A university laboratory that teaches microfluidics needs a bench model of a magnetic rotary microfilter, a small medical robot that sorts particles in a liquid. The real scale is far too small to watch or handle. Students should see the sieve stop coarse particles and pass fine ones, then turn and be washed clean. They work it by hand from outside; nothing may pass through the channel's floor or walls to turn it.

At 1000:1 the channel is 86.5 mm wide at its floor and 85 mm deep, open on top. One wall is upright; the other flares outward by 9 mm over its top 26 mm. Surfaces should show the layer lines, pits and dimples that microfabrication leaves. The laboratory has polystyrene spheres (1.05 g/cm³), a pump, 45 mm bore hose and a tank below the bench. Use is indoors, at room temperature.

The maker is a small laboratory-equipment firm. It has welding, sheet-metal work, machining, several kinds of 3D printing and thermoforming, with suppliers for castings, mouldings, extrusions, coatings and catalogue parts.

| Target or limit | Value |
|---|---|
| Yearly volume | 20 |
| Spheres stopped / passed | 8 mm / 2.5 mm |
| Flow | 15 l/min |
| Batch held | 150 coarse spheres, liquid 10 mm or more below the rim |
| Length × width × height | 400 × 150 × 130 mm |
| Dry mass | 3.5 kg |
| Finger's knock, sideways on the filter's top or down on the sieve | 40 N |
| Hand pressing down on a hose connection or the control | 100 N, without tipping |
| Force to work the control | 3 N |
| Cleaning | Sieve lifts out without tools |
| Making cost | €1,200 |

## Design

**1. What the spheres and the flow demand**

Every opening past the sieve must be under 8 mm, and the pores well over 2.5 mm. I take square pores of 6.5 mm and hold every gap round the sieve below that.

At 15 l/min the channel carries 250 cm³/s. With liquid 57 mm deep, the speed is 250,000 / (86.5 × 57) = 51 mm/s. In plain water an 8 mm polystyrene sphere sinks at roughly 100 mm/s, so it would lie on the floor. The liquid is therefore water with 21% glycerol by weight, as dense as the spheres. It must be trimmed to within 0.005 g/cm³.

**2. A vane that hangs from its post**

The vane spans 80 mm, is 60 mm high and 4 mm thick, and has 36 pores in two wings. Square to the flow it filters; edgewise it is washed. Its axis is 41.5 mm from the upright wall and 45 mm from the flared one, so the tips clear by 1.5 and 5 mm. The larger gap grows to 5.5 mm at the vane's top, where the flare has begun.

A vane resting on the base disc would trap fine spheres in its thrust face. Instead, a ledge in the bore hangs it on the post's top. Its underside is 5.5 mm over the floor and 3.5 mm over the disc's rim.

The bore is 13 mm and the post's journals 12.3 mm, which leaves 0.35 mm a side. Over 54 mm of bore, that lets a wing tip drop 40 × 0.7 / 54 = 0.5 mm. At the disc's rim the drop is half that, so a fine sphere still clears it by 0.7 mm. Between the journals the post narrows to 11 mm.

**3. Turning it through a closed floor**

Coils would need no moving control. But one N42 disc magnet of 25 × 10 mm equals about 10,000 ampere-turns (1.3 T / μ0 × 0.01 m). In the 70 mm² of winding room that such a place offers, that is about 150 A/mm², which no coil stands for long. Permanent magnets on a hand wheel need no supply and suit the cost aim.

Each wing's foot holds a rod magnet of 2 × 10 mm, north up. The wheel holds four discs at the same 28.5 mm radius. Two are north up and attract; the two between them are south up and repel. Two discs alone would give hardly any torque with the vane far out of line.

The floor is thinned from 10 to 4 mm over the wheel, so the magnets are 10.8 mm apart rather than 16.8. The estimated torque is 9 N mm at 25° of lag and 7 N mm at 45°. Friction is estimated at 1.3 N mm, or 2.4 with the sieve laden. These figures are to be tested.

**4. A wheel that stays where it is put**

The wheel is 132 mm across and stands out 6 mm at each side, where the base is notched to 120 mm. A spring of 2.2 N/mm, compressed 4 mm, presses it with 9 N onto a ring of 50 mean diameter. With about 3 N of weight and a friction coefficient of 0.3, the drag is 12 × 0.3 × 25 = 90 N mm, or about 100 with the rubbing at the spring's end. That is ten times the vane's reaction, yet only about 1.5 N at the rim.

**5. Keeping the sieve wet**

The outlet bore is 40 mm, five coarse spheres wide, so they don't arch across it. With a free outlet, the level would stay below the bore's top at 39.5 mm and leave much of the sieve dry. A weir 42 mm high sets the level instead.

A narrow notch would leave dead corners, so the weir is open from wall to wall. Per centimetre of width it carries 250 / 8.6 = 29 cm³/s, which gives a depth of (29² / 981)^(1/3) = 0.95 cm at the crest, enough for an 8 mm sphere. The level before it is about 57 mm. A curved ramp leads spheres up, and sloping benches behind lead them to the outlet.

**6. Building the channel from sheet**

Milled from one block, the channel would turn 86.5 × 85 × 220 mm, or 1.6 litres of acrylic, into chips, and its rough wall would be hard to reach. A floor, two walls and two end plates cut from cast sheet cost less and can each be milled lying flat. They are doweled and cemented; four M4 screws clamp the walls. Students look in from above and through the clear end plates.

**7. A base that a hand can't tip**

A base as short as the 220 mm channel would put the feet 101 mm from the middle. Then 100 N on a pipe's end, 163 mm out, gives 6.2 N m against at most 3.3 N m from the weight, and it tips. At 280 mm long the feet are at 131 mm: 3.2 N m against 4.3 N m.

The wheel's rim is 66 mm out. On a base as narrow as the 120 mm channel, the feet would be 51 mm from the middle, and 100 N on the rim would give 1.5 N m against 1.6 N m, which is too close. At 140 mm wide the feet are at 61 mm: 0.5 N m against 2.0 N m. A notch 90 mm long in each side keeps the rim free for the thumb.

The plate is aluminium 6061-T6. In steel its 540 cm³ would weigh 4.2 kg alone, and it would disturb the magnets.

**8. How each piece is made at twenty a year**

A mould at some €5,000 would add €250 to each of the first twenty, so there are none.

- Rotor, post, cap and weir: resin printing, which gives the pores, ridges and ramp directly. Seats for magnets, insert and stud are drilled afterwards.
- Floor, walls and end plates: acrylic, milled, then annealed so that the cement doesn't craze them.
- Pipes: turned from thick PVC-U pipe.
- Base: milled and anodised.
- Wheel: PA6, milled; it runs dry on the base.
- Pivot: turned brass.
- Spring: coiled stainless wire.
- Bought: magnets, M4 stud and insert, shim, dowels, screws and rubber feet.

There are no cables. The only hoses are the laboratory's, whose 45 mm bore fits the 45 mm pipes, on three 47 mm barbs at each end. The overflow in section 11 will need one more.

**9. Order of assembly, and cleaning**

1. Stick the feet to the base and press in four dowels.
2. Bond the disc magnets into the wheel. Fit wheel, shim, spring and pivot, with removable threadlocker.
3. Set the floor on the dowels and bond the post, with its insert, into its seat.
4. Cement and screw the walls. Fit the end dowels, then the end plates with their pipes.
5. Bond in the weir.
6. Lower the rotor, with its magnets, over the post and screw the cap, with its stud, on by hand.

To clean the sieve, unscrew the cap and lift the rotor out.

**10. Check against the brief**

| Target | Verdict |
|---|---|
| 20 a year | Met: no piece needs a mould or die |
| 1000:1 channel and surfaces | Met: 86.5 × 85 mm, flared 9 mm over 26 mm; layer lines, pits and dimples are modelled |
| Stop 8 mm, pass 2.5 mm | Openings met; sorting in the flow to be tested |
| 15 l/min | Level calculated at 57 mm; to be tested |
| 150 spheres, 10 mm below rim | Estimated level 67 mm, so 18 mm free; to be tested |
| Size | Met: 326 × 140 × 116 mm |
| Dry mass | Not yet shown: the modelled pieces sum to about 3.34 kg, 7% over the 3,110 g design estimate; the weight of section 11's overflow must still be added, and 0.16 kg is left for it, or 0.11 kg if the end plates' sheet is at its thickest |
| 40 N on the filter | Not shown: 14 MPa at the post's root (40 × 64 / 183), or about 22 MPa with a notch factor of 1.6, and about 6 MPa in the wing's bars; a resin must be chosen whose strength when wet covers this, then tested |
| 100 N on a connection | Met: doesn't tip (3.2 N m against 4.3 N m); under 0.2 MPa in the end plate's cement, which bears well over 10 MPa |
| 100 N on the control | Met by calculation at the wheel's outermost rim: 0.5 N m against 2.0 N m; to be tested |
| Turning force | About 1.5 N calculated; to be tested |
| No passage for the drive | Met: the floor is closed, and 2.4 mm thick even under the post's foot |
| Sieve out without tools | Met |
| €1,200 | Not costed; sheet construction, hand drive and no moulds serve it, but pieces, overflow and labour must be priced before release |

These weak spots stay open:

- The vane lags the wheel by about 3°, and near a quarter turn of lag its torque falls below friction. The instructions must say to turn the wheel further, which restores it.
- A hand's full force would break the post, which the walls only shelter. The laboratory must be asked whether 40 N is enough; more would take a metal core.
- With 150 coarse spheres the liquid is already about 1.5 mm over the vane's top (67 against 65.5 mm). More than 150 between washes may lift the liquid far enough to carry some over the vane. If any of the 150 go over in the test, the vane must be made taller.

**11. A channel that can flood the bench**

If the outlet hose is shut while the pump runs, the open channel overflows, and someone could slip or get a shock from the pump. Safety is missed here. The outlet's end plate needs an overflow above the weir's crest, with its own hose to the tank; its size for the full 15 l/min and its room beside the outlet's hose must be worked out, and it adds some cost.

The model below has no overflow yet, and must not be released without one.

design.py (build123d, millimetres) builds the pieces and their assembly, and ends with product, the parts list, where each made piece names the folder of its shop programs. Its other words: bodies: what moves as one, the first standing still; joins: how the copies of a body hold; joints: a tree, each at 0 in the pose drawn; holds_by: the pair that keeps a setting, or hand, or load; couples: gears, screws, belts and cables; springs: their two ends; order: each copy with the way it comes from, and how far; show: about six seconds of the product at work; yearly: how many are made in a year; spec: the ratings, loads, sizes and flows of such a product.

FILE: design.py
"""Rotary microfilter: a sieve vane on a fixed post in an open-topped channel, turned by magnets under the floor."""

import math

from build123d import *


LEAD_IN = 0.4  # chamfer of bores, sockets and spigots
BOND_GAP = 0.1  # a side, round what is bonded into a drilled or milled seat
PRINT_GAP = 0.25  # a side, round a printed piece where it is bonded in
RUNNING_GAP = 0.35
COARSE_D, FINE_D = 8, 2.5  # the spheres that the sieve stops and passes

# Rotor: a ridged sleeve with two sieve wings
SPAN = 80
WING_H = 60
WING_T = 4
WING_EDGE_R, WING_ROOT_R = 0.8, 1.2
PORE = 6.5
PORE_CORNER_R = 0.6
PORE_EDGE_R = 0.5
PORE_COLUMNS, COLUMN_PITCH = 3, 10
PORE_ROWS, ROW_PITCH = 6, 9
GRID_X = 23.5  # axis to the middle column
SLEEVE_D = 16
SLEEVE_EDGE_R = 0.6
RIDGES, RIDGE_H = 20, 0.1
BAR_LINE_L, BAR_LINE_R, BAR_LINE_DEPTH, BAR_LINE_DROP = 28, 1.5, 0.08, 1.8  # layer line along each top bar
MOUTH_D, MOUTH_L = 11, 2.5  # the bore's upper end
LEDGE_D, LEDGE_DEPTH = 9.5, 6  # the rotor hangs on the post's top by this ledge in its bore
BORE_D = 13  # under the ledge
BORE_LEAD_IN = 0.6
WING_GAP = FINE_D + 3  # over the floor: narrower than a pore, yet fine spheres pass freely, over the disc's rim too
VANE_ANGLE = 3  # off square to the channel

WING_MAGNET_D, WING_MAGNET_L = 2, 10
WING_MAGNET_SUNK = 0.3  # sealed over with epoxy
POCKET_D, POCKET_DEPTH = WING_MAGNET_D + 2 * BOND_GAP, WING_MAGNET_L + WING_MAGNET_SUNK
MAGNET_X = GRID_X + COLUMN_PITCH / 2  # in the upright bar between the middle and outer columns

# Post on its base disc
DISC_D = 39
DISC_T = 1.7
RIM_H, RIM_W = 2, 3
DISC_RINGS, RING_PITCH, RING_H = 5, 1.4, 0.06
WAIST_D = 11
JOURNAL_D = BORE_D - 2 * RUNNING_GAP
LOWER_JOURNAL_L, UPPER_JOURNAL_L = 24, 6  # the lower one spans the highest bending moment
POST_FLARE_L, POST_ROOT_R = 4, 2
POST_H = WING_GAP + WING_H - LEDGE_DEPTH
FOOT_L, FOOT_W, FOOT_H = 36, 30, 1.5  # sunk in the floor: centres, clocks and stiffens the disc
FOOT_SEAT_L, FOOT_SEAT_W = FOOT_L + 2 * PRINT_GAP, FOOT_W + 2 * PRINT_GAP

# Cap
CAP_L, CAP_W, CAP_H = 14, 9, 3
CAP_EDGE_R = 0.6
CAP_LINES, CAP_LINE_PITCH, CAP_LINE_R, CAP_LINE_DEPTH = 4, 1.6, 3, 0.06
PIP_R, PIP_H = 3, 0.2  # in the middle of its top
NECK_D, NECK_L = MOUTH_D - 2 * RUNNING_GAP, 2
END_PLAY = 0.7
STEM_D, STEM_L = 8.5, LEDGE_DEPTH + END_PLAY  # seats on the post's top
# The cap is printed apart from the post; it unscrews by hand on its stud, and the rotor lifts off
STUD_D, STUD_L, STUD_KEY = 4, 16, 2  # ISO 4026 M4x16
STUD_SEAT_D, STUD_SEAT_DEPTH = STUD_D + 2 * BOND_GAP, 6.5
INSERT_D, INSERT_L, INSERT_SUNK = 5, 8, 0.3  # knurled brass, M4, bonded in since cured resin doesn't melt
INSERT_SEAT_D, INSERT_SEAT_DEPTH = INSERT_D + 2 * BOND_GAP, INSERT_L + INSERT_SUNK
STUD_CLEAR_D, STUD_CLEAR_DEPTH = 4.3, 11.5  # under the insert

CHIP_W, CHIP_L = 120, 220
FLOOR_T, THIN_FLOOR_T = 10, 4  # thin over the magnet holder
CHANNEL_DEPTH = 85
LEFT_WALL_X = -45
RIGHT_WALL_X = 41.5  # upright
LEFT_WALL_T, RIGHT_WALL_T = CHIP_W / 2 + LEFT_WALL_X, CHIP_W / 2 - RIGHT_WALL_X
FLARE_R, FLARE_Z = 42, 59  # the left wall curves outward from this height
SEAM_W = 1.2  # groove along the left wall's foot
# The left wall's roughness, as staggered rows of small pits above and broad hollows below
PIT_R, PIT_DEPTH, PIT_L = 3, 0.35, 8
PIT_ROWS, PIT_ROW_PITCH, PIT_FIRST_ROW = 13, 3, -10  # along the wall, from the start of the flare
PITS_IN_ROW, PIT_PITCH = 14, 11.5
PIT_STAGGER = (-3, 2, -1, 3, -2, 1, -3, 3, 0)
HOLLOW_R, HOLLOW_DEPTH, HOLLOW_L = 10, 0.4, 13
HOLLOW_ROW_PITCH, HOLLOW_FIRST_ROW = 6, 8  # over the floor
HOLLOWS_IN_ROW, HOLLOW_PITCH = 7, 20
HOLLOW_STAGGER = (4, -6, 1, 8, -3, 6, -5)
# Shallow dimples in the floor, the last three beside the seam
DIMPLE_R, DIMPLE_DEPTH = 10, 0.15
DIMPLES = [(-27, -15), (-25, -2), (-35, 75), (-27, 72), (-1, 74), (17, 70), (16, 77), (24, 84), (-43, -22), (-43, -13), (-43, 5)]
# Specks on the right wall's top, from its inner face, as shallow pits
SPECK_R, SPECK_DEPTH = 3, 0.15
SPECKS = [(4, -37), (5, -46), (11, -54), (5, -66), (11, -65), (9, -71)]

# End plates, as high as the walls, and cemented pipes: the inlet at the back, the outlet at the front
PLATE_T, PLATE_CORNER_R = 18, 2
SHEET_SCATTER = 0.4 + 0.1 * PLATE_T  # either way, ISO 7823-1 cast sheet
PLATE_LAP = FLOOR_T - 0.5  # on the end of the floor
PLATE_H = CHANNEL_DEPTH + PLATE_LAP
PIPE_BORE_D = 5 * COARSE_D  # too wide for spheres to arch across
PORT_H = PIPE_BORE_D / 2 - 0.5  # the bore reaches under the floor, so there is no sill and the channel drains at both ends
PORT_Y = PLATE_LAP + PORT_H - PLATE_H / 2  # from the plate's middle
PIPE_D, BARB_D, PIPE_LEAD_IN = 45, 47, 0.8  # for hose of 45 (1 3/4 inch) bore
SOCKET_D, SOCKET_DEPTH = PIPE_D + 2 * BOND_GAP, 12  # the pipe stops on its shoulder, 3.8 inside the thinnest sheet
BARBS, BARB_L, BARB_LAND, CLIP_SEAT_L = 3, 7, 1, 14
PIPE_L = SOCKET_DEPTH + CLIP_SEAT_L + BARBS * BARB_L

# Weir before the outlet: its crest sets the level, and the whole flow carries the spheres over it, from wall to wall
WEIR_H, WEIR_T, CREST_R = 42, 4, 1.5
WEIR_SIDES = (LEFT_WALL_X + PRINT_GAP, RIGHT_WALL_X - PRINT_GAP)
POOL_L = 4 * COARSE_D  # between the weir and the end plate
WEIR_L = WEIR_T + POOL_L
RAMP_R, RAMP_TIP = CHIP_L / 2 - WEIR_L - SPAN / 2, 0.8  # rises from the edge of the vane's sweep, and leaves no dead corner
CHUTE_W, CHUTE_H, BENCH_H = 14, 4, 24  # in the pool, two benches slope from the walls to a chute in line with the outlet

# Magnet holder: a thumb wheel under the floor, in line with the post
HOLDER_D, HOLDER_T = 132, 14
HOLDER_BORE_D = 8
HOLDER_GAP = 1  # over and under it
SKIRT_H, HUB_T = 1.5, 3  # the skirt drops over the stage plate's boss and centres the wheel
HUB_Z = SKIRT_H + HUB_T
FLUTES, FLUTE_D, FLUTE_DEPTH = 36, 8, 1.5
FLUTE_CIRCLE_R = (HOLDER_D + FLUTE_D) / 2 - FLUTE_DEPTH
DRIVE_MAGNETS, DRIVE_MAGNET_D, DRIVE_MAGNET_T, MAGNET_EDGE = 4, 25, 10, 0.2
MAGNET_SEAT_D = DRIVE_MAGNET_D + 2 * BOND_GAP

# Stage plate: carries the holder and the channel, and is long and wide enough that a hand on a pipe or the holder's rim can't tip it
STAGE_L, STAGE_W, STAGE_T, STAGE_CORNER_R = 280, 140, 18, 3
WELL_D = HOLDER_D + 3  # room for the holder's nylon to swell
WINDOW_W = 80  # the holder's rim stands out at both sides
NOTCH_L = 90  # in each side, back to the channel's width: room for a thumb on the rim
FLOOR_WELL_DEPTH = FLOOR_T - THIN_FLOOR_T
WELL_DEPTH = HOLDER_T + 2 * HOLDER_GAP - FLOOR_WELL_DEPTH
BOSS_D, BOSS_H = 56, HOLDER_GAP + SKIRT_H
BOSS_Z = STAGE_T - WELL_DEPTH + BOSS_H
BOSS_RELIEF_D, BOSS_RELIEF_DEPTH = 44, 0.5  # leaves the ring on which the holder rubs
SKIRT_D = BOSS_D + 0.5
PILOT_DEPTH = 3
RUBBER_FOOT_D, RUBBER_FOOT_TIP_D, RUBBER_FOOT_H = 14, 12, 4
RUBBER_SEAT_D, RUBBER_SEAT_DEPTH, RUBBER_INSET = 14.5, 1, 9
RUBBER_FEET = [(x * (STAGE_W / 2 - RUBBER_INSET), y * (STAGE_L / 2 - RUBBER_INSET)) for x in (-1, 1) for y in (-1, 1)]

# Pivot: a shoulder screw that holds the friction spring down on the holder's hub
SHIM_D, SHIM_BORE_D, SHIM_T = 14, 8, 0.5  # DIN 988 8x14x0.5
HUB_RECESS_D = SHIM_D + 0.4  # centres shim and spring for the pivot
SPRING_D, SPRING_WIRE, SPRING_COILS = 12, 1, 3
SPRING_FREE_L, SPRING_L = 11, 7  # 2.2 N/mm, 9 N as fitted
SHOULDER_D, SHOULDER_LEAD_IN = HOLDER_BORE_D - 0.08, 0.8
SHOULDER_L = PILOT_DEPTH + HUB_T + SHIM_T + SPRING_L
PIVOT_HEAD_D, PIVOT_HEAD_T = 13.5, 2
PIVOT_THREAD_D, PIVOT_PITCH, PIVOT_THREAD_L = 5, 0.8, 7.5
RELIEF_D, RELIEF_W = 3.8, 1.5
SLOT_W, SLOT_DEPTH = 1.5, 1

# Screws through stage plate and floor into the walls; dowels that locate floor, walls and end plates
SCREW_D, SCREW_PITCH, SCREW_L = 4, 0.7, 30  # ISO 4762 M4x30
SCREW_HEAD_D, SCREW_HEAD_H, SCREW_KEY = 7, 4, 3
SCREW_CLEAR_D, COUNTERBORE_D, COUNTERBORE_DEPTH = 4.5, 8, 8
TAP_DEPTH, TAP_DRILL_DEPTH = 12, 15
DOWEL_D, DOWEL_L = 4, 24  # ISO 2338 4x24, m6 in the stage plate's H7, shut in at both ends
DOWEL_SEAT_L = 6  # in the stage plate or an end plate
DOWEL_SLIP_D, DOWEL_END_ROOM = 4.2, 0.5
WALL_DOWEL_DEPTH = DOWEL_L - DOWEL_SEAT_L - FLOOR_T + DOWEL_END_ROOM
END_DOWEL_DEPTH = DOWEL_L - DOWEL_SEAT_L + DOWEL_END_ROOM
FIXING_X, SCREW_Y, DOWEL_Y, END_DOWEL_H = 52, 95, 62, 40
SCREWS = [(x, y) for x in (-FIXING_X, FIXING_X) for y in (-SCREW_Y, SCREW_Y)]
DOWELS = [(x, y) for x in (-FIXING_X, FIXING_X) for y in (-DOWEL_Y, DOWEL_Y)]
LEFT_FIXING_X, RIGHT_FIXING_X = -FIXING_X - LEFT_WALL_X, FIXING_X - RIGHT_WALL_X  # from the wall's inner face

# Heights in the assembly
STAGE_Z = RUBBER_FOOT_H - RUBBER_SEAT_DEPTH
HOLDER_Z = STAGE_Z + BOSS_Z - SKIRT_H
SPRING_Z = HOLDER_Z + HUB_Z + SHIM_T
FLOOR_Z = STAGE_Z + STAGE_T + FLOOR_T
ROTOR_Z = FLOOR_Z + WING_GAP
CAP_Z = ROTOR_Z + WING_H + END_PLAY

UP = (Align.CENTER, Align.CENTER, Align.MIN)
DOWN = (Align.CENTER, Align.CENTER, Align.MAX)


def left_wall(along, off=0):
    """(x, z) from the left wall's foot, at a distance along it from the start of its flare, and off it into the channel."""
    turn = max(along, 0) / FLARE_R
    return (-FLARE_R + (FLARE_R + off) * math.cos(turn), FLARE_Z + min(along, 0) + (FLARE_R + off) * math.sin(turn))


FLARE_LENGTH = FLARE_R * math.asin((CHANNEL_DEPTH - FLARE_Z) / FLARE_R)


def pit_rows():
    """The centre (x, y, z) of each row of pits."""
    rows = [left_wall(PIT_FIRST_ROW + k * PIT_ROW_PITCH, PIT_R - PIT_DEPTH) for k in range(PIT_ROWS)]
    return [(x, PIT_STAGGER[k % len(PIT_STAGGER)], z) for k, (x, z) in enumerate(rows)]


def hollow_rows():
    """The centre (x, y, z) of each row of hollows."""
    return [(HOLLOW_R - HOLLOW_DEPTH, y, HOLLOW_FIRST_ROW + k * HOLLOW_ROW_PITCH) for k, y in enumerate(HOLLOW_STAGGER)]


def seat(diameter, depth):
    """Sinks a flat-bottomed hole with its lead-in at each current location."""
    Cylinder(diameter / 2, depth, align=DOWN, mode=Mode.SUBTRACT)
    Cone(diameter / 2, diameter / 2 + LEAD_IN, LEAD_IN, align=DOWN, mode=Mode.SUBTRACT)


def wall_holes(x):
    """Sinks a wall's tapped holes and dowel holes into its foot and its ends."""
    with Locations(*[Location((x, y, 0), (180, 0, 0)) for y in (-SCREW_Y, SCREW_Y)]):
        seat(SCREW_D, TAP_DEPTH)
        Cylinder((SCREW_D - SCREW_PITCH) / 2, TAP_DRILL_DEPTH, align=DOWN, mode=Mode.SUBTRACT)
    with Locations(*[Location((x, y, 0), (180, 0, 0)) for y in (-DOWEL_Y, DOWEL_Y)]):
        seat(DOWEL_SLIP_D, WALL_DOWEL_DEPTH)
    with Locations(*[Location((x, side * CHIP_L / 2, END_DOWEL_H), (-side * 90, 0, 0)) for side in (-1, 1)]):
        seat(DOWEL_SLIP_D, END_DOWEL_DEPTH)


def well():
    """Outline of the magnet holder's well, open at both sides."""
    with BuildSketch() as outline:
        Circle(WELL_D / 2)
        Rectangle(WELL_D, WINDOW_W)
    return outline.sketch


def capsule(radius, length):
    """A round-ended rod along y, the form of a pit, hollow or layer line."""
    with BuildPart(mode=Mode.PRIVATE) as form:
        with BuildSketch():
            SlotCenterToCenter(length, 2 * radius, rotation=90)
            split(bisect_by=Plane.YZ, keep=Keep.TOP)
        revolve(axis=Axis.Y)
    return form.part


def make_rotor():
    radius = SLEEVE_D / 2
    ridge_pitch = (WING_H - 2 * SLEEVE_EDGE_R) / RIDGES
    ledge_z, mouth_z = WING_H - LEDGE_DEPTH, WING_H - MOUTH_L
    bar_line, line_y = capsule(BAR_LINE_R, BAR_LINE_L), WING_T / 2 + BAR_LINE_R - BAR_LINE_DEPTH
    line_x = (radius + SPAN / 2) / 2
    with BuildPart() as rotor:
        # Wings, blended into the sleeve
        with BuildSketch() as plan:
            RectangleRounded(SPAN, WING_T, WING_EDGE_R)
            Circle(radius - 2 * RIDGE_H)
            fillet([v for v in plan.vertices() if abs(v.X) < radius and abs(v.Y) > WING_T / 4], WING_ROOT_R)
        extrude(amount=WING_H)
        levels = rotor.edges().group_by(Axis.Z)
        fillet(levels[0] + levels[-1], SLEEVE_EDGE_R)
        # Pores
        with BuildSketch(Plane.XZ):
            with Locations((-GRID_X, WING_H / 2), (GRID_X, WING_H / 2)):
                with GridLocations(COLUMN_PITCH, ROW_PITCH, PORE_COLUMNS, PORE_ROWS):
                    RectangleRounded(PORE, PORE, PORE_CORNER_R)
        extrude(amount=WING_T, both=True, mode=Mode.SUBTRACT)
        flanks = rotor.faces().filter_by(Plane.XZ)
        fillet([edge for flank in flanks for mouth in flank.inner_wires() for edge in mouth.edges()], PORE_EDGE_R)
        # Layer lines along the top bars
        with Locations((0, 0, WING_H - BAR_LINE_DROP)), GridLocations(2 * line_x, 2 * line_y, 2, 2):
            add(bar_line, rotation=(0, 0, 90), mode=Mode.SUBTRACT)
        # Sleeve with its layer ridges
        with BuildSketch(Plane.XZ):
            with BuildLine():
                Polyline((radius - SLEEVE_EDGE_R, 0), (0, 0), (0, WING_H), (radius - SLEEVE_EDGE_R, WING_H))
                RadiusArc((radius, SLEEVE_EDGE_R), (radius - SLEEVE_EDGE_R, 0), SLEEVE_EDGE_R)
                RadiusArc((radius - SLEEVE_EDGE_R, WING_H), (radius, WING_H - SLEEVE_EDGE_R), SLEEVE_EDGE_R)
                for k in range(RIDGES):
                    z = SLEEVE_EDGE_R + k * ridge_pitch
                    SagittaArc((radius, z + ridge_pitch), (radius, z), RIDGE_H)
            make_face()
        revolve(axis=Axis.Z)
        # Bearing bore, ledge and mouth
        with BuildSketch(Plane.XZ):
            Polygon((0, 0), (BORE_D / 2 + BORE_LEAD_IN, 0), (BORE_D / 2, BORE_LEAD_IN), (BORE_D / 2, ledge_z),
                    (LEDGE_D / 2, ledge_z), (LEDGE_D / 2, mouth_z - (MOUTH_D - LEDGE_D) / 2), (MOUTH_D / 2, mouth_z),
                    (MOUTH_D / 2, WING_H), (0, WING_H), align=None)
        revolve(axis=Axis.Z, mode=Mode.SUBTRACT)
        # Magnet pockets
        with Locations(Plane.XY.reverse()), Locations((-MAGNET_X, 0), (MAGNET_X, 0)):
            seat(POCKET_D, POCKET_DEPTH)
    return rotor.part


def make_post():
    rim_r = DISC_D / 2 - RIM_W
    rings_r = rim_r - DISC_RINGS * RING_PITCH
    lower_end, upper_start = WING_GAP + LOWER_JOURNAL_L, POST_H - UPPER_JOURNAL_L
    with BuildPart() as post:
        with BuildSketch(Plane.XZ):
            with BuildLine():
                # Disc with its rounded rim and fine rings
                Polyline((0, POST_H), (0, 0), (DISC_D / 2, 0), (DISC_D / 2, RIM_H - RIM_W / 2))
                RadiusArc((DISC_D / 2 - RIM_W / 2, RIM_H), (DISC_D / 2, RIM_H - RIM_W / 2), RIM_W / 2)
                TangentArc((DISC_D / 2 - RIM_W / 2, RIM_H), (rim_r, DISC_T), tangent=(-1, 0))
                for k in range(DISC_RINGS):
                    r = rings_r + k * RING_PITCH
                    SagittaArc((r, DISC_T), (r + RING_PITCH, DISC_T), RING_H)
                # Root blend, lower journal, waist, upper journal
                Line((rings_r, DISC_T), (JOURNAL_D / 2 + POST_ROOT_R, DISC_T))
                TangentArc((JOURNAL_D / 2 + POST_ROOT_R, DISC_T), (JOURNAL_D / 2, DISC_T + POST_ROOT_R), tangent=(-1, 0))
                Polyline((JOURNAL_D / 2, DISC_T + POST_ROOT_R), (JOURNAL_D / 2, lower_end),
                         (WAIST_D / 2, lower_end + POST_FLARE_L), (WAIST_D / 2, upper_start - POST_FLARE_L),
                         (JOURNAL_D / 2, upper_start), (JOURNAL_D / 2, POST_H), (0, POST_H))
            make_face()
        revolve(axis=Axis.Z)
        fillet(post.edges().group_by(Axis.Z)[-1], LEAD_IN)
        # Foot
        with BuildSketch():
            SlotOverall(FOOT_L, FOOT_W, rotation=90)
        extrude(amount=-FOOT_H)
        chamfer(post.edges().group_by(Axis.Z)[0], LEAD_IN)
        # Seat for the insert that takes the cap's stud
        with Locations((0, 0, POST_H)):
            seat(INSERT_SEAT_D, INSERT_SEAT_DEPTH)
            Cylinder(STUD_CLEAR_D / 2, STUD_CLEAR_DEPTH, align=DOWN, mode=Mode.SUBTRACT)
    return post.part


def make_cap():
    with BuildPart() as cap:
        Box(CAP_L, CAP_W, CAP_H, align=UP)
        fillet(cap.edges(), CAP_EDGE_R)
        # Scan lines along the top
        with BuildSketch(Plane.YZ):
            with Locations((0, CAP_H + CAP_LINE_R - CAP_LINE_DEPTH)), GridLocations(CAP_LINE_PITCH, 0, CAP_LINES, 1):
                Circle(CAP_LINE_R)
        extrude(amount=CAP_L, both=True, mode=Mode.SUBTRACT)
        # Pip
        with BuildSketch(Plane.XZ):
            with Locations((0, CAP_H + PIP_H - PIP_R)):
                Circle(PIP_R)
            Rectangle(PIP_R, CAP_H + PIP_R, align=Align.MIN, mode=Mode.INTERSECT)
        revolve(axis=Axis.Z)
        # Neck, which bulges from under the cap, and its stem
        with BuildSketch(Plane.XZ):
            Polygon((0, NECK_D / 2 - STEM_D / 2), (0, -STEM_L), (STEM_D / 2 - LEAD_IN, -STEM_L), (STEM_D / 2, LEAD_IN - STEM_L),
                    (STEM_D / 2, STEM_D / 2 - NECK_D / 2 - NECK_L), (NECK_D / 2, -NECK_L), (NECK_D / 2, 0),
                    (STEM_D / 2, NECK_D / 2 - STEM_D / 2), align=None)
        revolve(axis=Axis.Z)
        # Seat for the stud
        with Locations(Location((0, 0, -STEM_L), (180, 0, 0))):
            seat(STUD_SEAT_D, STUD_SEAT_DEPTH)
    return cap.part


def make_channel():
    outline = well()
    with BuildPart() as channel:
        # Floor, with the upper part of the magnet holder's well
        Box(CHIP_W, CHIP_L, FLOOR_T, align=UP)
        extrude(outline, amount=FLOOR_WELL_DEPTH, mode=Mode.SUBTRACT)
        # Seat for the post's foot
        with BuildSketch(Plane.XY.offset(FLOOR_T)):
            SlotOverall(FOOT_SEAT_L, FOOT_SEAT_W, rotation=90)
        extrude(amount=-FOOT_H - BOND_GAP, mode=Mode.SUBTRACT)
        with Locations(*[(x, y, FLOOR_T + DIMPLE_R - DIMPLE_DEPTH) for x, y in DIMPLES]):
            Sphere(DIMPLE_R, rotation=(90, 0, 90), mode=Mode.SUBTRACT)
        # Holes under the walls
        with Locations(*SCREWS):
            Hole(SCREW_CLEAR_D / 2)
        with Locations(*[Location(place, (180, 0, 0)) for place in DOWELS]):
            seat(DOWEL_SLIP_D, FLOOR_T)
    return channel.part


def make_left_wall():
    pit, hollow = capsule(PIT_R, PIT_L), capsule(HOLLOW_R, HOLLOW_L)
    with BuildPart() as wall:
        with BuildSketch(Plane.XZ):
            with BuildLine():
                Polyline(left_wall(0), (0, SEAM_W), (-SEAM_W, 0), (-LEFT_WALL_T, 0), (-LEFT_WALL_T, CHANNEL_DEPTH),
                         left_wall(FLARE_LENGTH))
                RadiusArc(left_wall(FLARE_LENGTH), left_wall(0), FLARE_R)
            make_face()
        extrude(amount=CHIP_L / 2, both=True)
        wall_holes(LEFT_FIXING_X)
        with Locations(*hollow_rows()), GridLocations(0, HOLLOW_PITCH, 1, HOLLOWS_IN_ROW):
            add(hollow, mode=Mode.SUBTRACT)
        with Locations(*pit_rows()), GridLocations(0, PIT_PITCH, 1, PITS_IN_ROW):
            add(pit, mode=Mode.SUBTRACT)
    return wall.part


def make_right_wall():
    with BuildPart() as wall:
        Box(RIGHT_WALL_T, CHIP_L, CHANNEL_DEPTH, align=(Align.MIN, Align.CENTER, Align.MIN))
        wall_holes(RIGHT_FIXING_X)
        with Locations(*[(x, y, CHANNEL_DEPTH + SPECK_R - SPECK_DEPTH) for x, y in SPECKS]):
            Sphere(SPECK_R, rotation=(90, 0, 90), mode=Mode.SUBTRACT)
    return wall.part


def make_end_plate():
    with BuildPart() as plate:
        with BuildSketch():
            RectangleRounded(CHIP_W, PLATE_H, PLATE_CORNER_R)
        extrude(amount=PLATE_T)
        with Locations((0, PLATE_LAP - PLATE_H / 2)):
            # Port, with the pipe's socket
            with Locations((0, PORT_H, PLATE_T)):
                seat(SOCKET_D, SOCKET_DEPTH)
                Hole(PIPE_BORE_D / 2)
            with Locations(*[Location((x, END_DOWEL_H), (180, 0, 0)) for x in (-FIXING_X, FIXING_X)]):
                seat(DOWEL_SLIP_D, DOWEL_SEAT_L)
    return plate.part


def make_pipe():
    radius, bore = PIPE_D / 2, PIPE_BORE_D / 2
    barb_starts = [PIPE_L - (BARBS - k) * BARB_L for k in range(BARBS)]
    barbs = [corner for z in barb_starts for corner in ((radius, z), (BARB_D / 2, z), (BARB_D / 2, z + BARB_LAND))]
    with BuildPart() as pipe:
        # Spigot, seat for the hose's clip, barbs
        with BuildSketch(Plane.XZ):
            Polygon((bore, 0), (radius - PIPE_LEAD_IN, 0), (radius, PIPE_LEAD_IN), *barbs, (radius, PIPE_L), (bore, PIPE_L), align=None)
        revolve(axis=Axis.Z)
    return pipe.part


def make_weir():
    left, right = WEIR_SIDES
    with BuildPart() as weir:
        # Ramp, wall and rounded crest
        with BuildSketch(Plane.YZ.offset(left)) as side_view:
            with BuildLine():
                Polyline((0, RAMP_TIP + RAMP_R), (0, WEIR_H), (-WEIR_T, WEIR_H), (-WEIR_T, 0), (RAMP_R, 0), (RAMP_R, RAMP_TIP))
                RadiusArc((RAMP_R, RAMP_TIP), (0, RAMP_TIP + RAMP_R), RAMP_R)
            make_face()
            fillet(side_view.vertices().group_by(Axis.Y)[-1], CREST_R)
        extrude(amount=right - left)
        # Benches, which stop on the end plate and follow the outlet's bore
        with BuildSketch(Plane.XZ.offset(WEIR_T)):
            for x, side in ((left, -1), (right, 1)):
                corners = [(side * CHUTE_W / 2, 0), (x, 0), (x, BENCH_H), (side * CHUTE_W / 2, CHUTE_H)]
                Polygon(*corners[::side], align=None)
            with Locations((0, PORT_H)):
                Circle(PIPE_BORE_D / 2, mode=Mode.SUBTRACT)
        extrude(amount=POOL_L)
    return weir.part


def make_stage_plate():
    outline = Plane.XY.offset(STAGE_T) * well()
    with BuildPart() as stage:
        with BuildSketch() as plan:
            Rectangle(STAGE_W, STAGE_L)
            with Locations((-STAGE_W / 2, 0), (STAGE_W / 2, 0)):
                Rectangle(STAGE_W - CHIP_W, NOTCH_L, mode=Mode.SUBTRACT)
            fillet(plan.vertices(), STAGE_CORNER_R)
        extrude(amount=STAGE_T)
        extrude(outline, amount=-WELL_DEPTH, mode=Mode.SUBTRACT)
        # Boss with its friction ring, and the pivot's pilot seat and thread
        with Locations((0, 0, BOSS_Z)):
            Cylinder(BOSS_D / 2, BOSS_H, align=DOWN)
            chamfer(stage.edges(Select.LAST).group_by(Axis.Z)[-1], LEAD_IN)
            Cylinder(BOSS_RELIEF_D / 2, BOSS_RELIEF_DEPTH, align=DOWN, mode=Mode.SUBTRACT)
        with Locations((0, 0, BOSS_Z - BOSS_RELIEF_DEPTH)):
            seat(HOLDER_BORE_D, PILOT_DEPTH - BOSS_RELIEF_DEPTH)
            Hole(PIVOT_THREAD_D / 2)
        with Locations(*[Location(place, (180, 0, 0)) for place in SCREWS]):
            CounterBoreHole(SCREW_CLEAR_D / 2, COUNTERBORE_D / 2, COUNTERBORE_DEPTH)
        with Locations(*[(x, y, STAGE_T) for x, y in DOWELS]):
            seat(DOWEL_D, DOWEL_SEAT_L)
        with Locations(*RUBBER_FEET):
            Cylinder(RUBBER_SEAT_D / 2, RUBBER_SEAT_DEPTH, align=UP, mode=Mode.SUBTRACT)
    return stage.part


def make_magnet_holder():
    with BuildPart() as holder:
        Cylinder(HOLDER_D / 2, HOLDER_T, align=UP)
        chamfer(holder.edges().filter_by(GeomType.CIRCLE), LEAD_IN)
        # Thumb flutes
        with PolarLocations(FLUTE_CIRCLE_R, FLUTES):
            Cylinder(FLUTE_D / 2, HOLDER_T, align=UP, mode=Mode.SUBTRACT)
        # Skirt and hub
        with Locations(Plane.XY.reverse()):
            seat(SKIRT_D, SKIRT_H)
        with Locations((0, 0, HOLDER_T)):
            seat(HUB_RECESS_D, HOLDER_T - HUB_Z)
        with Locations((0, 0, HUB_Z)):
            seat(HOLDER_BORE_D, HUB_T)
        # Magnet seats
        with Locations((0, 0, HOLDER_T)), PolarLocations(MAGNET_X, DRIVE_MAGNETS):
            seat(MAGNET_SEAT_D, DRIVE_MAGNET_T)
    return holder.part


def make_pivot():
    top = SHOULDER_L + PIVOT_HEAD_T
    thread_r, tip_chamfer = PIVOT_THREAD_D / 2, (PIVOT_THREAD_D - RELIEF_D) / 2
    with BuildPart() as pivot:
        with BuildSketch(Plane.XZ):
            Polygon((0, -PIVOT_THREAD_L), (thread_r - tip_chamfer, -PIVOT_THREAD_L),
                    (thread_r, tip_chamfer - PIVOT_THREAD_L), (thread_r, -RELIEF_W),
                    (RELIEF_D / 2, -RELIEF_W), (RELIEF_D / 2, 0),
                    (SHOULDER_D / 2 - SHOULDER_LEAD_IN, 0), (SHOULDER_D / 2, SHOULDER_LEAD_IN), (SHOULDER_D / 2, SHOULDER_L),
                    (PIVOT_HEAD_D / 2, SHOULDER_L), (PIVOT_HEAD_D / 2, top - LEAD_IN),
                    (PIVOT_HEAD_D / 2 - LEAD_IN, top), (0, top), align=None)
        revolve(axis=Axis.Z)
        # Screwdriver slot
        with Locations((0, 0, top)):
            Box(2 * PIVOT_HEAD_D, SLOT_W, SLOT_DEPTH, align=DOWN, mode=Mode.SUBTRACT)
    return pivot.part


def rod(diameter, length, edge):
    with BuildPart() as part:
        Cylinder(diameter / 2, length, align=UP)
        chamfer(part.edges().filter_by(GeomType.CIRCLE), edge)
    return part.part


def ring(diameter, bore, length):
    with BuildPart() as part:
        Cylinder(diameter / 2, length, align=UP)
        Hole(bore / 2)
    return part.part


def make_wing_magnet():
    return rod(WING_MAGNET_D, WING_MAGNET_L, MAGNET_EDGE)


def make_drive_magnet():
    return rod(DRIVE_MAGNET_D, DRIVE_MAGNET_T, MAGNET_EDGE)


def make_dowel():
    return rod(DOWEL_D, DOWEL_L, LEAD_IN)


def make_shim():
    return ring(SHIM_D, SHIM_BORE_D, SHIM_T)


def make_spring():
    return ring(SPRING_D, SPRING_D - 2 * SPRING_WIRE, SPRING_L)


def make_rubber_foot():
    with BuildPart() as foot:
        Cone(RUBBER_FOOT_TIP_D / 2, RUBBER_FOOT_D / 2, RUBBER_FOOT_H, align=DOWN)
    return foot.part


def make_insert():
    with BuildPart() as insert:
        Cylinder(INSERT_D / 2, INSERT_L, align=DOWN)
        Hole(STUD_D / 2)
    return insert.part


def make_stud():
    with BuildPart() as stud:
        Cylinder(STUD_D / 2, STUD_L, align=DOWN)
        chamfer(stud.edges().group_by(Axis.Z)[0], LEAD_IN)
        with BuildSketch():
            RegularPolygon(STUD_KEY / 2, 6, major_radius=False)
        extrude(amount=-STUD_KEY, mode=Mode.SUBTRACT)
    return stud.part


def make_screw():
    with BuildPart() as screw:
        Cylinder(SCREW_HEAD_D / 2, SCREW_HEAD_H, align=UP)
        Cylinder(SCREW_D / 2, SCREW_L, align=DOWN)
        levels = screw.edges().filter_by(GeomType.CIRCLE).group_by(Axis.Z)
        chamfer(levels[0] + levels[-1], LEAD_IN)
        with BuildSketch(Plane.XY.offset(SCREW_HEAD_H)):
            RegularPolygon(SCREW_KEY / 2, 6, major_radius=False)
        extrude(amount=-SCREW_HEAD_H / 2, mode=Mode.SUBTRACT)
    return screw.part


if __name__ == "__main__":
    vane = Location((0, 0, ROTOR_Z), (0, 0, VANE_ANGLE))
    holder = Location((0, 0, HOLDER_Z), (0, 0, VANE_ANGLE))
    poles = [holder * place for place in PolarLocations(MAGNET_X, DRIVE_MAGNETS, start_angle=180)]
    ends = [Plane((0, side * CHIP_L / 2, FLOOR_Z), (-side, 0, 0), (0, side, 0)).location for side in (1, -1)]
    dowel_places = [*[Location((x, y, STAGE_Z + STAGE_T - DOWEL_SEAT_L)) for x, y in DOWELS],
                    *[end * Location((x, END_DOWEL_H, DOWEL_SEAT_L - DOWEL_L)) for end in ends for x in (-FIXING_X, FIXING_X)]]
    end_plate, pipe, rubber_foot = make_end_plate(), make_pipe(), make_rubber_foot()
    wing_magnet, drive_magnet, dowel, screw = make_wing_magnet(), make_drive_magnet(), make_dowel(), make_screw()
    assembly = Compound(children=[
        Location((0, 0, FLOOR_Z)) * make_post(),  # Post-1
        Location((0, 0, FLOOR_Z + POST_H - INSERT_SUNK)) * make_insert(),  # Insert-1
        vane * make_rotor(),  # Rotor-1
        *[vane * Location((x, 0, WING_MAGNET_SUNK)) * wing_magnet for x in (-MAGNET_X, MAGNET_X)],  # Wing magnet
        Location((0, 0, CAP_Z)) * make_cap(),  # Cap-1
        Location((0, 0, FLOOR_Z + POST_H + STUD_SEAT_DEPTH)) * make_stud(),  # Stud-1
        Location((0, 0, FLOOR_Z - FLOOR_T)) * make_channel(),  # Channel-1
        Location((LEFT_WALL_X, 0, FLOOR_Z)) * make_left_wall(),  # Left wall-1
        Location((RIGHT_WALL_X, 0, FLOOR_Z)) * make_right_wall(),  # Right wall-1
        Location((0, WEIR_L - CHIP_L / 2, FLOOR_Z)) * make_weir(),  # Weir-1
        *[end * Location((0, PLATE_H / 2 - PLATE_LAP)) * end_plate for end in ends],  # End plate
        *[end * Location((0, PORT_H, PLATE_T - SOCKET_DEPTH)) * pipe for end in ends],  # Pipe
        Location((0, 0, STAGE_Z)) * make_stage_plate(),  # Stage plate-1
        *[Location((x, y, RUBBER_FOOT_H)) * rubber_foot for x, y in RUBBER_FEET],  # Rubber foot
        holder * make_magnet_holder(),  # Magnet holder-1
        *[pole * Location((0, 0, HOLDER_T - DRIVE_MAGNET_T)) * drive_magnet for pole in poles],  # Drive magnet
        Location((0, 0, HOLDER_Z + HUB_Z)) * make_shim(),  # Shim-1
        Location((0, 0, SPRING_Z)) * make_spring(),  # Spring-1
        Location((0, 0, STAGE_Z + BOSS_Z - PILOT_DEPTH)) * make_pivot(),  # Pivot-1
        *[place * dowel for place in dowel_places],  # Dowel
        *[Location((x, y, STAGE_Z + COUNTERBORE_DEPTH), (180, 0, 0)) * screw for x, y in SCREWS],  # Screw
    ])

ABOVE, BELOW, FRONT, BACK = [0, 0, 1], [0, 0, -1], [0, -1, 0], [0, 1, 0]
STAINLESS = {"material": "stainless steel 304", "finish": "stainless steel"}
GREY_ACRYLIC = {"material": "acrylic", "finish": "#8c8c8c plastic"}
WALLS = ["Left wall-1", "Right wall-1"]
PIPE_END = CHIP_L / 2 + PLATE_T - SOCKET_DEPTH + PIPE_L
LIQUID = {"of": "water with 21% glycerol", "bar": 0.007,
          "in": [0, PIPE_END - BARB_L, FLOOR_Z + PORT_H], "out": [0, BARB_L - PIPE_END, FLOOR_Z + PORT_H]}


def wall_threads(x):
    return [{"male": False, "d": SCREW_D, "pitch": SCREW_PITCH, "from": [x, y, 0], "to": [x, y, TAP_DEPTH]}
            for y in (-SCREW_Y, SCREW_Y)]


def copies(name, *numbers):
    return [f"{name}-{k}" for k in numbers]


product = {
    "name": "Magnetic rotary microfilter, 1000:1",
    "yearly": 20,
    "pieces": {
        "Rotor": {"folder": "rotor", "material": "resin", "finish": "#bcbcbc plastic"},
        "Post": {"folder": "post", "material": "resin", "finish": "#bcbcbc plastic"},
        "Cap": {"folder": "cap", "material": "resin", "finish": "#bcbcbc plastic"},
        "Channel": {"folder": "channel", **GREY_ACRYLIC},
        "Left wall": {"folder": "left_wall", **GREY_ACRYLIC, "threads": wall_threads(LEFT_FIXING_X)},
        "Right wall": {"folder": "right_wall", **GREY_ACRYLIC, "threads": wall_threads(RIGHT_FIXING_X)},
        "Weir": {"folder": "weir", "material": "resin", "finish": "#8c8c8c plastic"},
        "End plate": {"folder": "end_plate", "material": "acrylic", "finish": "clear"},
        "Pipe": {"folder": "pipe", "material": "PVC", "finish": "light grey plastic"},
        "Stage plate": {"folder": "stage_plate", "material": "aluminium 6061-T6", "finish": "anodised aluminium",
                        "threads": [{"male": False, "d": PIVOT_THREAD_D, "pitch": PIVOT_PITCH,
                                     "from": [0, 0, BOSS_Z - PILOT_DEPTH], "to": [0, 0, 0]}]},
        "Magnet holder": {"folder": "magnet_holder", "material": "PA6", "finish": "dark grey plastic"},
        "Pivot": {"folder": "pivot", "material": "brass C360", "finish": "brass",
                  "threads": [{"male": True, "d": PIVOT_THREAD_D, "pitch": PIVOT_PITCH,
                               "from": [0, 0, -RELIEF_W], "to": [0, 0, -PIVOT_THREAD_L]}]},
        "Spring": {"folder": "spring", **STAINLESS},
        # N42, nickel plated, magnetised along their axes. Both wing magnets are north up.
        # Drive magnets 1 and 3, under the wings, are north up and draw them; 2 and 4, between these, are south up and repel them
        "Wing magnet": {"bought": f"MAGNET {WING_MAGNET_D}x{WING_MAGNET_L}"},
        "Drive magnet": {"bought": f"MAGNET {DRIVE_MAGNET_D}x{DRIVE_MAGNET_T}"},
        "Rubber foot": {"bought": f"FOOT {RUBBER_FOOT_D}x{RUBBER_FOOT_H}"},
        "Shim": {"bought": f"shim ring DIN 988 {SHIM_BORE_D}x{SHIM_D}x{SHIM_T}", "grams": 0.4, **STAINLESS},
        "Stud": {"bought": f"ISO4026 M{STUD_D}x{STUD_L}", **STAINLESS},
        "Insert": {"bought": f"INSERT M{STUD_D}x{INSERT_L}"},
        "Dowel": {"bought": f"ISO2338 {DOWEL_D}x{DOWEL_L}", **STAINLESS},
        "Screw": {"bought": f"ISO4762 M{SCREW_D}x{SCREW_L}", **STAINLESS},
    },
    "bodies": {
        "frame": ["Stage plate-1", "Channel-1", *WALLS, "Post-1", "Cap-1", "Pivot-1"],
        "rotor": ["Rotor-1", *copies("Wing magnet", 1, 2)],
        "holder": ["Magnet holder-1", *copies("Drive magnet", 1, 2, 3, 4), "Shim-1"],
    },
    "joins": [
        ["Post-1", "Channel-1", "glue"],
        ["Insert-1", "Post-1", "glue"],
        ["Stud-1", "Cap-1", "glue"],
        *[[magnet, "Rotor-1", "glue"] for magnet in copies("Wing magnet", 1, 2)],
        *[[magnet, "Magnet holder-1", "glue"] for magnet in copies("Drive magnet", 1, 2, 3, 4)],
        ["Weir-1", "Channel-1", "glue"],  # a bead also closes its joints with the walls, and fairs the ramp's tip
        # Two-part acrylic cement, on pieces that are annealed after milling
        *[[wall, "Channel-1", "glue"] for wall in WALLS],
        *[[plate, piece, "glue"] for plate in copies("End plate", 1, 2) for piece in ["Channel-1", *WALLS]],
        *[[f"Pipe-{k}", f"End plate-{k}", "glue"] for k in (1, 2)],
        *[[foot, "Stage plate-1", "glue"] for foot in copies("Rubber foot", 1, 2, 3, 4)],  # self-adhesive
        ["Pivot-1", "Stage plate-1", "glue"],
    ],
    "joints": [
        {"name": "vane", "type": "hinge", "on": "frame", "moves": "rotor", "at": [0, 0, ROTOR_Z], "axis": ABOVE},
        # The spring presses the holder onto the ring of the stage plate's boss: about 100 N mm of drag, 1.5 N at the thumb
        {"name": "field", "type": "hinge", "on": "frame", "moves": "holder", "at": [0, 0, STAGE_Z + BOSS_Z], "axis": ABOVE,
         "holds_by": ["Magnet holder-1", "Stage plate-1"]},
    ],
    "springs": [{"copy": "Spring-1", "from": ["holder", [0, 0, SPRING_Z]], "to": ["frame", [0, 0, SPRING_Z + SPRING_L]]}],
    # The filter has no motor, cable or board: a hand turns the holder, and no shaft enters the channel.
    "couples": [{"follows": "vane", "drive": "field", "ratio": 1, "between": ["Wing magnet-1", "Drive magnet-1"]}],
    "order": [
        {"put": ["Stage plate-1"]},
        {"put": copies("Rubber foot", 1, 2, 3, 4), "from": BELOW, "travel": 10},
        {"put": copies("Dowel", 1, 2, 3, 4), "from": ABOVE, "travel": 15},
        {"group": "holder", "steps": [
            {"put": ["Magnet holder-1"]},
            {"put": copies("Drive magnet", 1, 2, 3, 4), "from": ABOVE, "travel": 15}]},
        {"put": ["@holder"], "from": ABOVE, "travel": 35},
        {"put": ["Shim-1"], "from": ABOVE, "travel": 20},
        {"put": ["Spring-1"], "from": ABOVE, "travel": 20},
        {"put": ["Pivot-1"], "from": ABOVE, "travel": 35},
        {"put": ["Channel-1"], "from": ABOVE, "travel": 25},
        {"group": "post", "steps": [
            {"put": ["Post-1"]},
            {"put": ["Insert-1"], "from": ABOVE, "travel": 15}]},
        {"put": ["@post"], "from": ABOVE, "travel": 20},
        {"put": WALLS, "from": ABOVE, "travel": 20},
        {"put": copies("Screw", 1, 2, 3, 4), "from": BELOW, "travel": 45},
        {"put": copies("Dowel", 5, 6), "from": BACK, "travel": 25},
        {"put": copies("Dowel", 7, 8), "from": FRONT, "travel": 25},
        *[step for k, way in ((1, BACK), (2, FRONT)) for step in (
            {"group": f"end {k}", "steps": [
                {"put": [f"End plate-{k}"]},
                {"put": [f"Pipe-{k}"], "from": way, "travel": 20}]},
            {"put": [f"@end {k}"], "from": way, "travel": 35})],
        {"put": ["Weir-1"], "from": ABOVE, "travel": 95},
        {"group": "rotor", "steps": [
            {"put": ["Rotor-1"]},
            {"put": copies("Wing magnet", 1, 2), "from": BELOW, "travel": 15}]},
        {"put": ["@rotor"], "from": ABOVE, "travel": 90},
        {"group": "cap", "steps": [
            {"put": ["Cap-1"]},
            {"put": ["Stud-1"], "from": BELOW, "travel": 15}]},
        {"put": ["@cap"], "from": ABOVE, "travel": 40},
    ],
    "show": [
        {"move": {"field": 90 - VANE_ANGLE}, "seconds": 1.5},  # passing: edgewise, the flow clears the sieve
        {"move": {"field": 90 - VANE_ANGLE}, "seconds": 0.5},
        {"move": {"field": 180}, "seconds": 1.5},  # filtering again, with the other face upstream
        {"move": {"field": 180}, "seconds": 0.5},
        {"move": {"field": 0}, "seconds": 2},
    ],
    "spec": {
        # Estimate: 25 g for the filter (25 ng at true size), and 3085 g for the dry channel, holder and stage plate
        "grams": 25 + 3085,
        # A finger's knock on the cap and on a wing, which lie sheltered between the walls; a hand on a pipe and on the holder's rim
        "loads": [
            {"on": "Cap-1", "newtons": 40, "way": BACK, "at": [0, -CAP_W / 2, CAP_Z + CAP_H / 2]},
            {"on": "Rotor-1", "newtons": 40, "way": BELOW, "at": [GRID_X, 0, ROTOR_Z + WING_H]},
            {"on": "Pipe-1", "newtons": 100, "way": BELOW, "at": [0, PIPE_END, FLOOR_Z + PORT_H + PIPE_D / 2]},
            {"on": "Magnet holder-1", "newtons": 100, "way": BELOW, "at": [CHIP_W / 2, 0, HOLDER_Z + HOLDER_T]},
        ],
        # A pump gives 15 l/min, and the outlet hose falls freely to its tank. The flow is 10 deep over the weir's crest.
        # The level is 57 with the sieve clean, and 67 with a full batch of 150 coarse spheres on it
        "flows": [{**LIQUID, "bore": PORE},  # filtering
                  {**LIQUID, "bore": POOL_L, "open": {"field": 90 - VANE_ANGLE}}],  # passing
    },
}
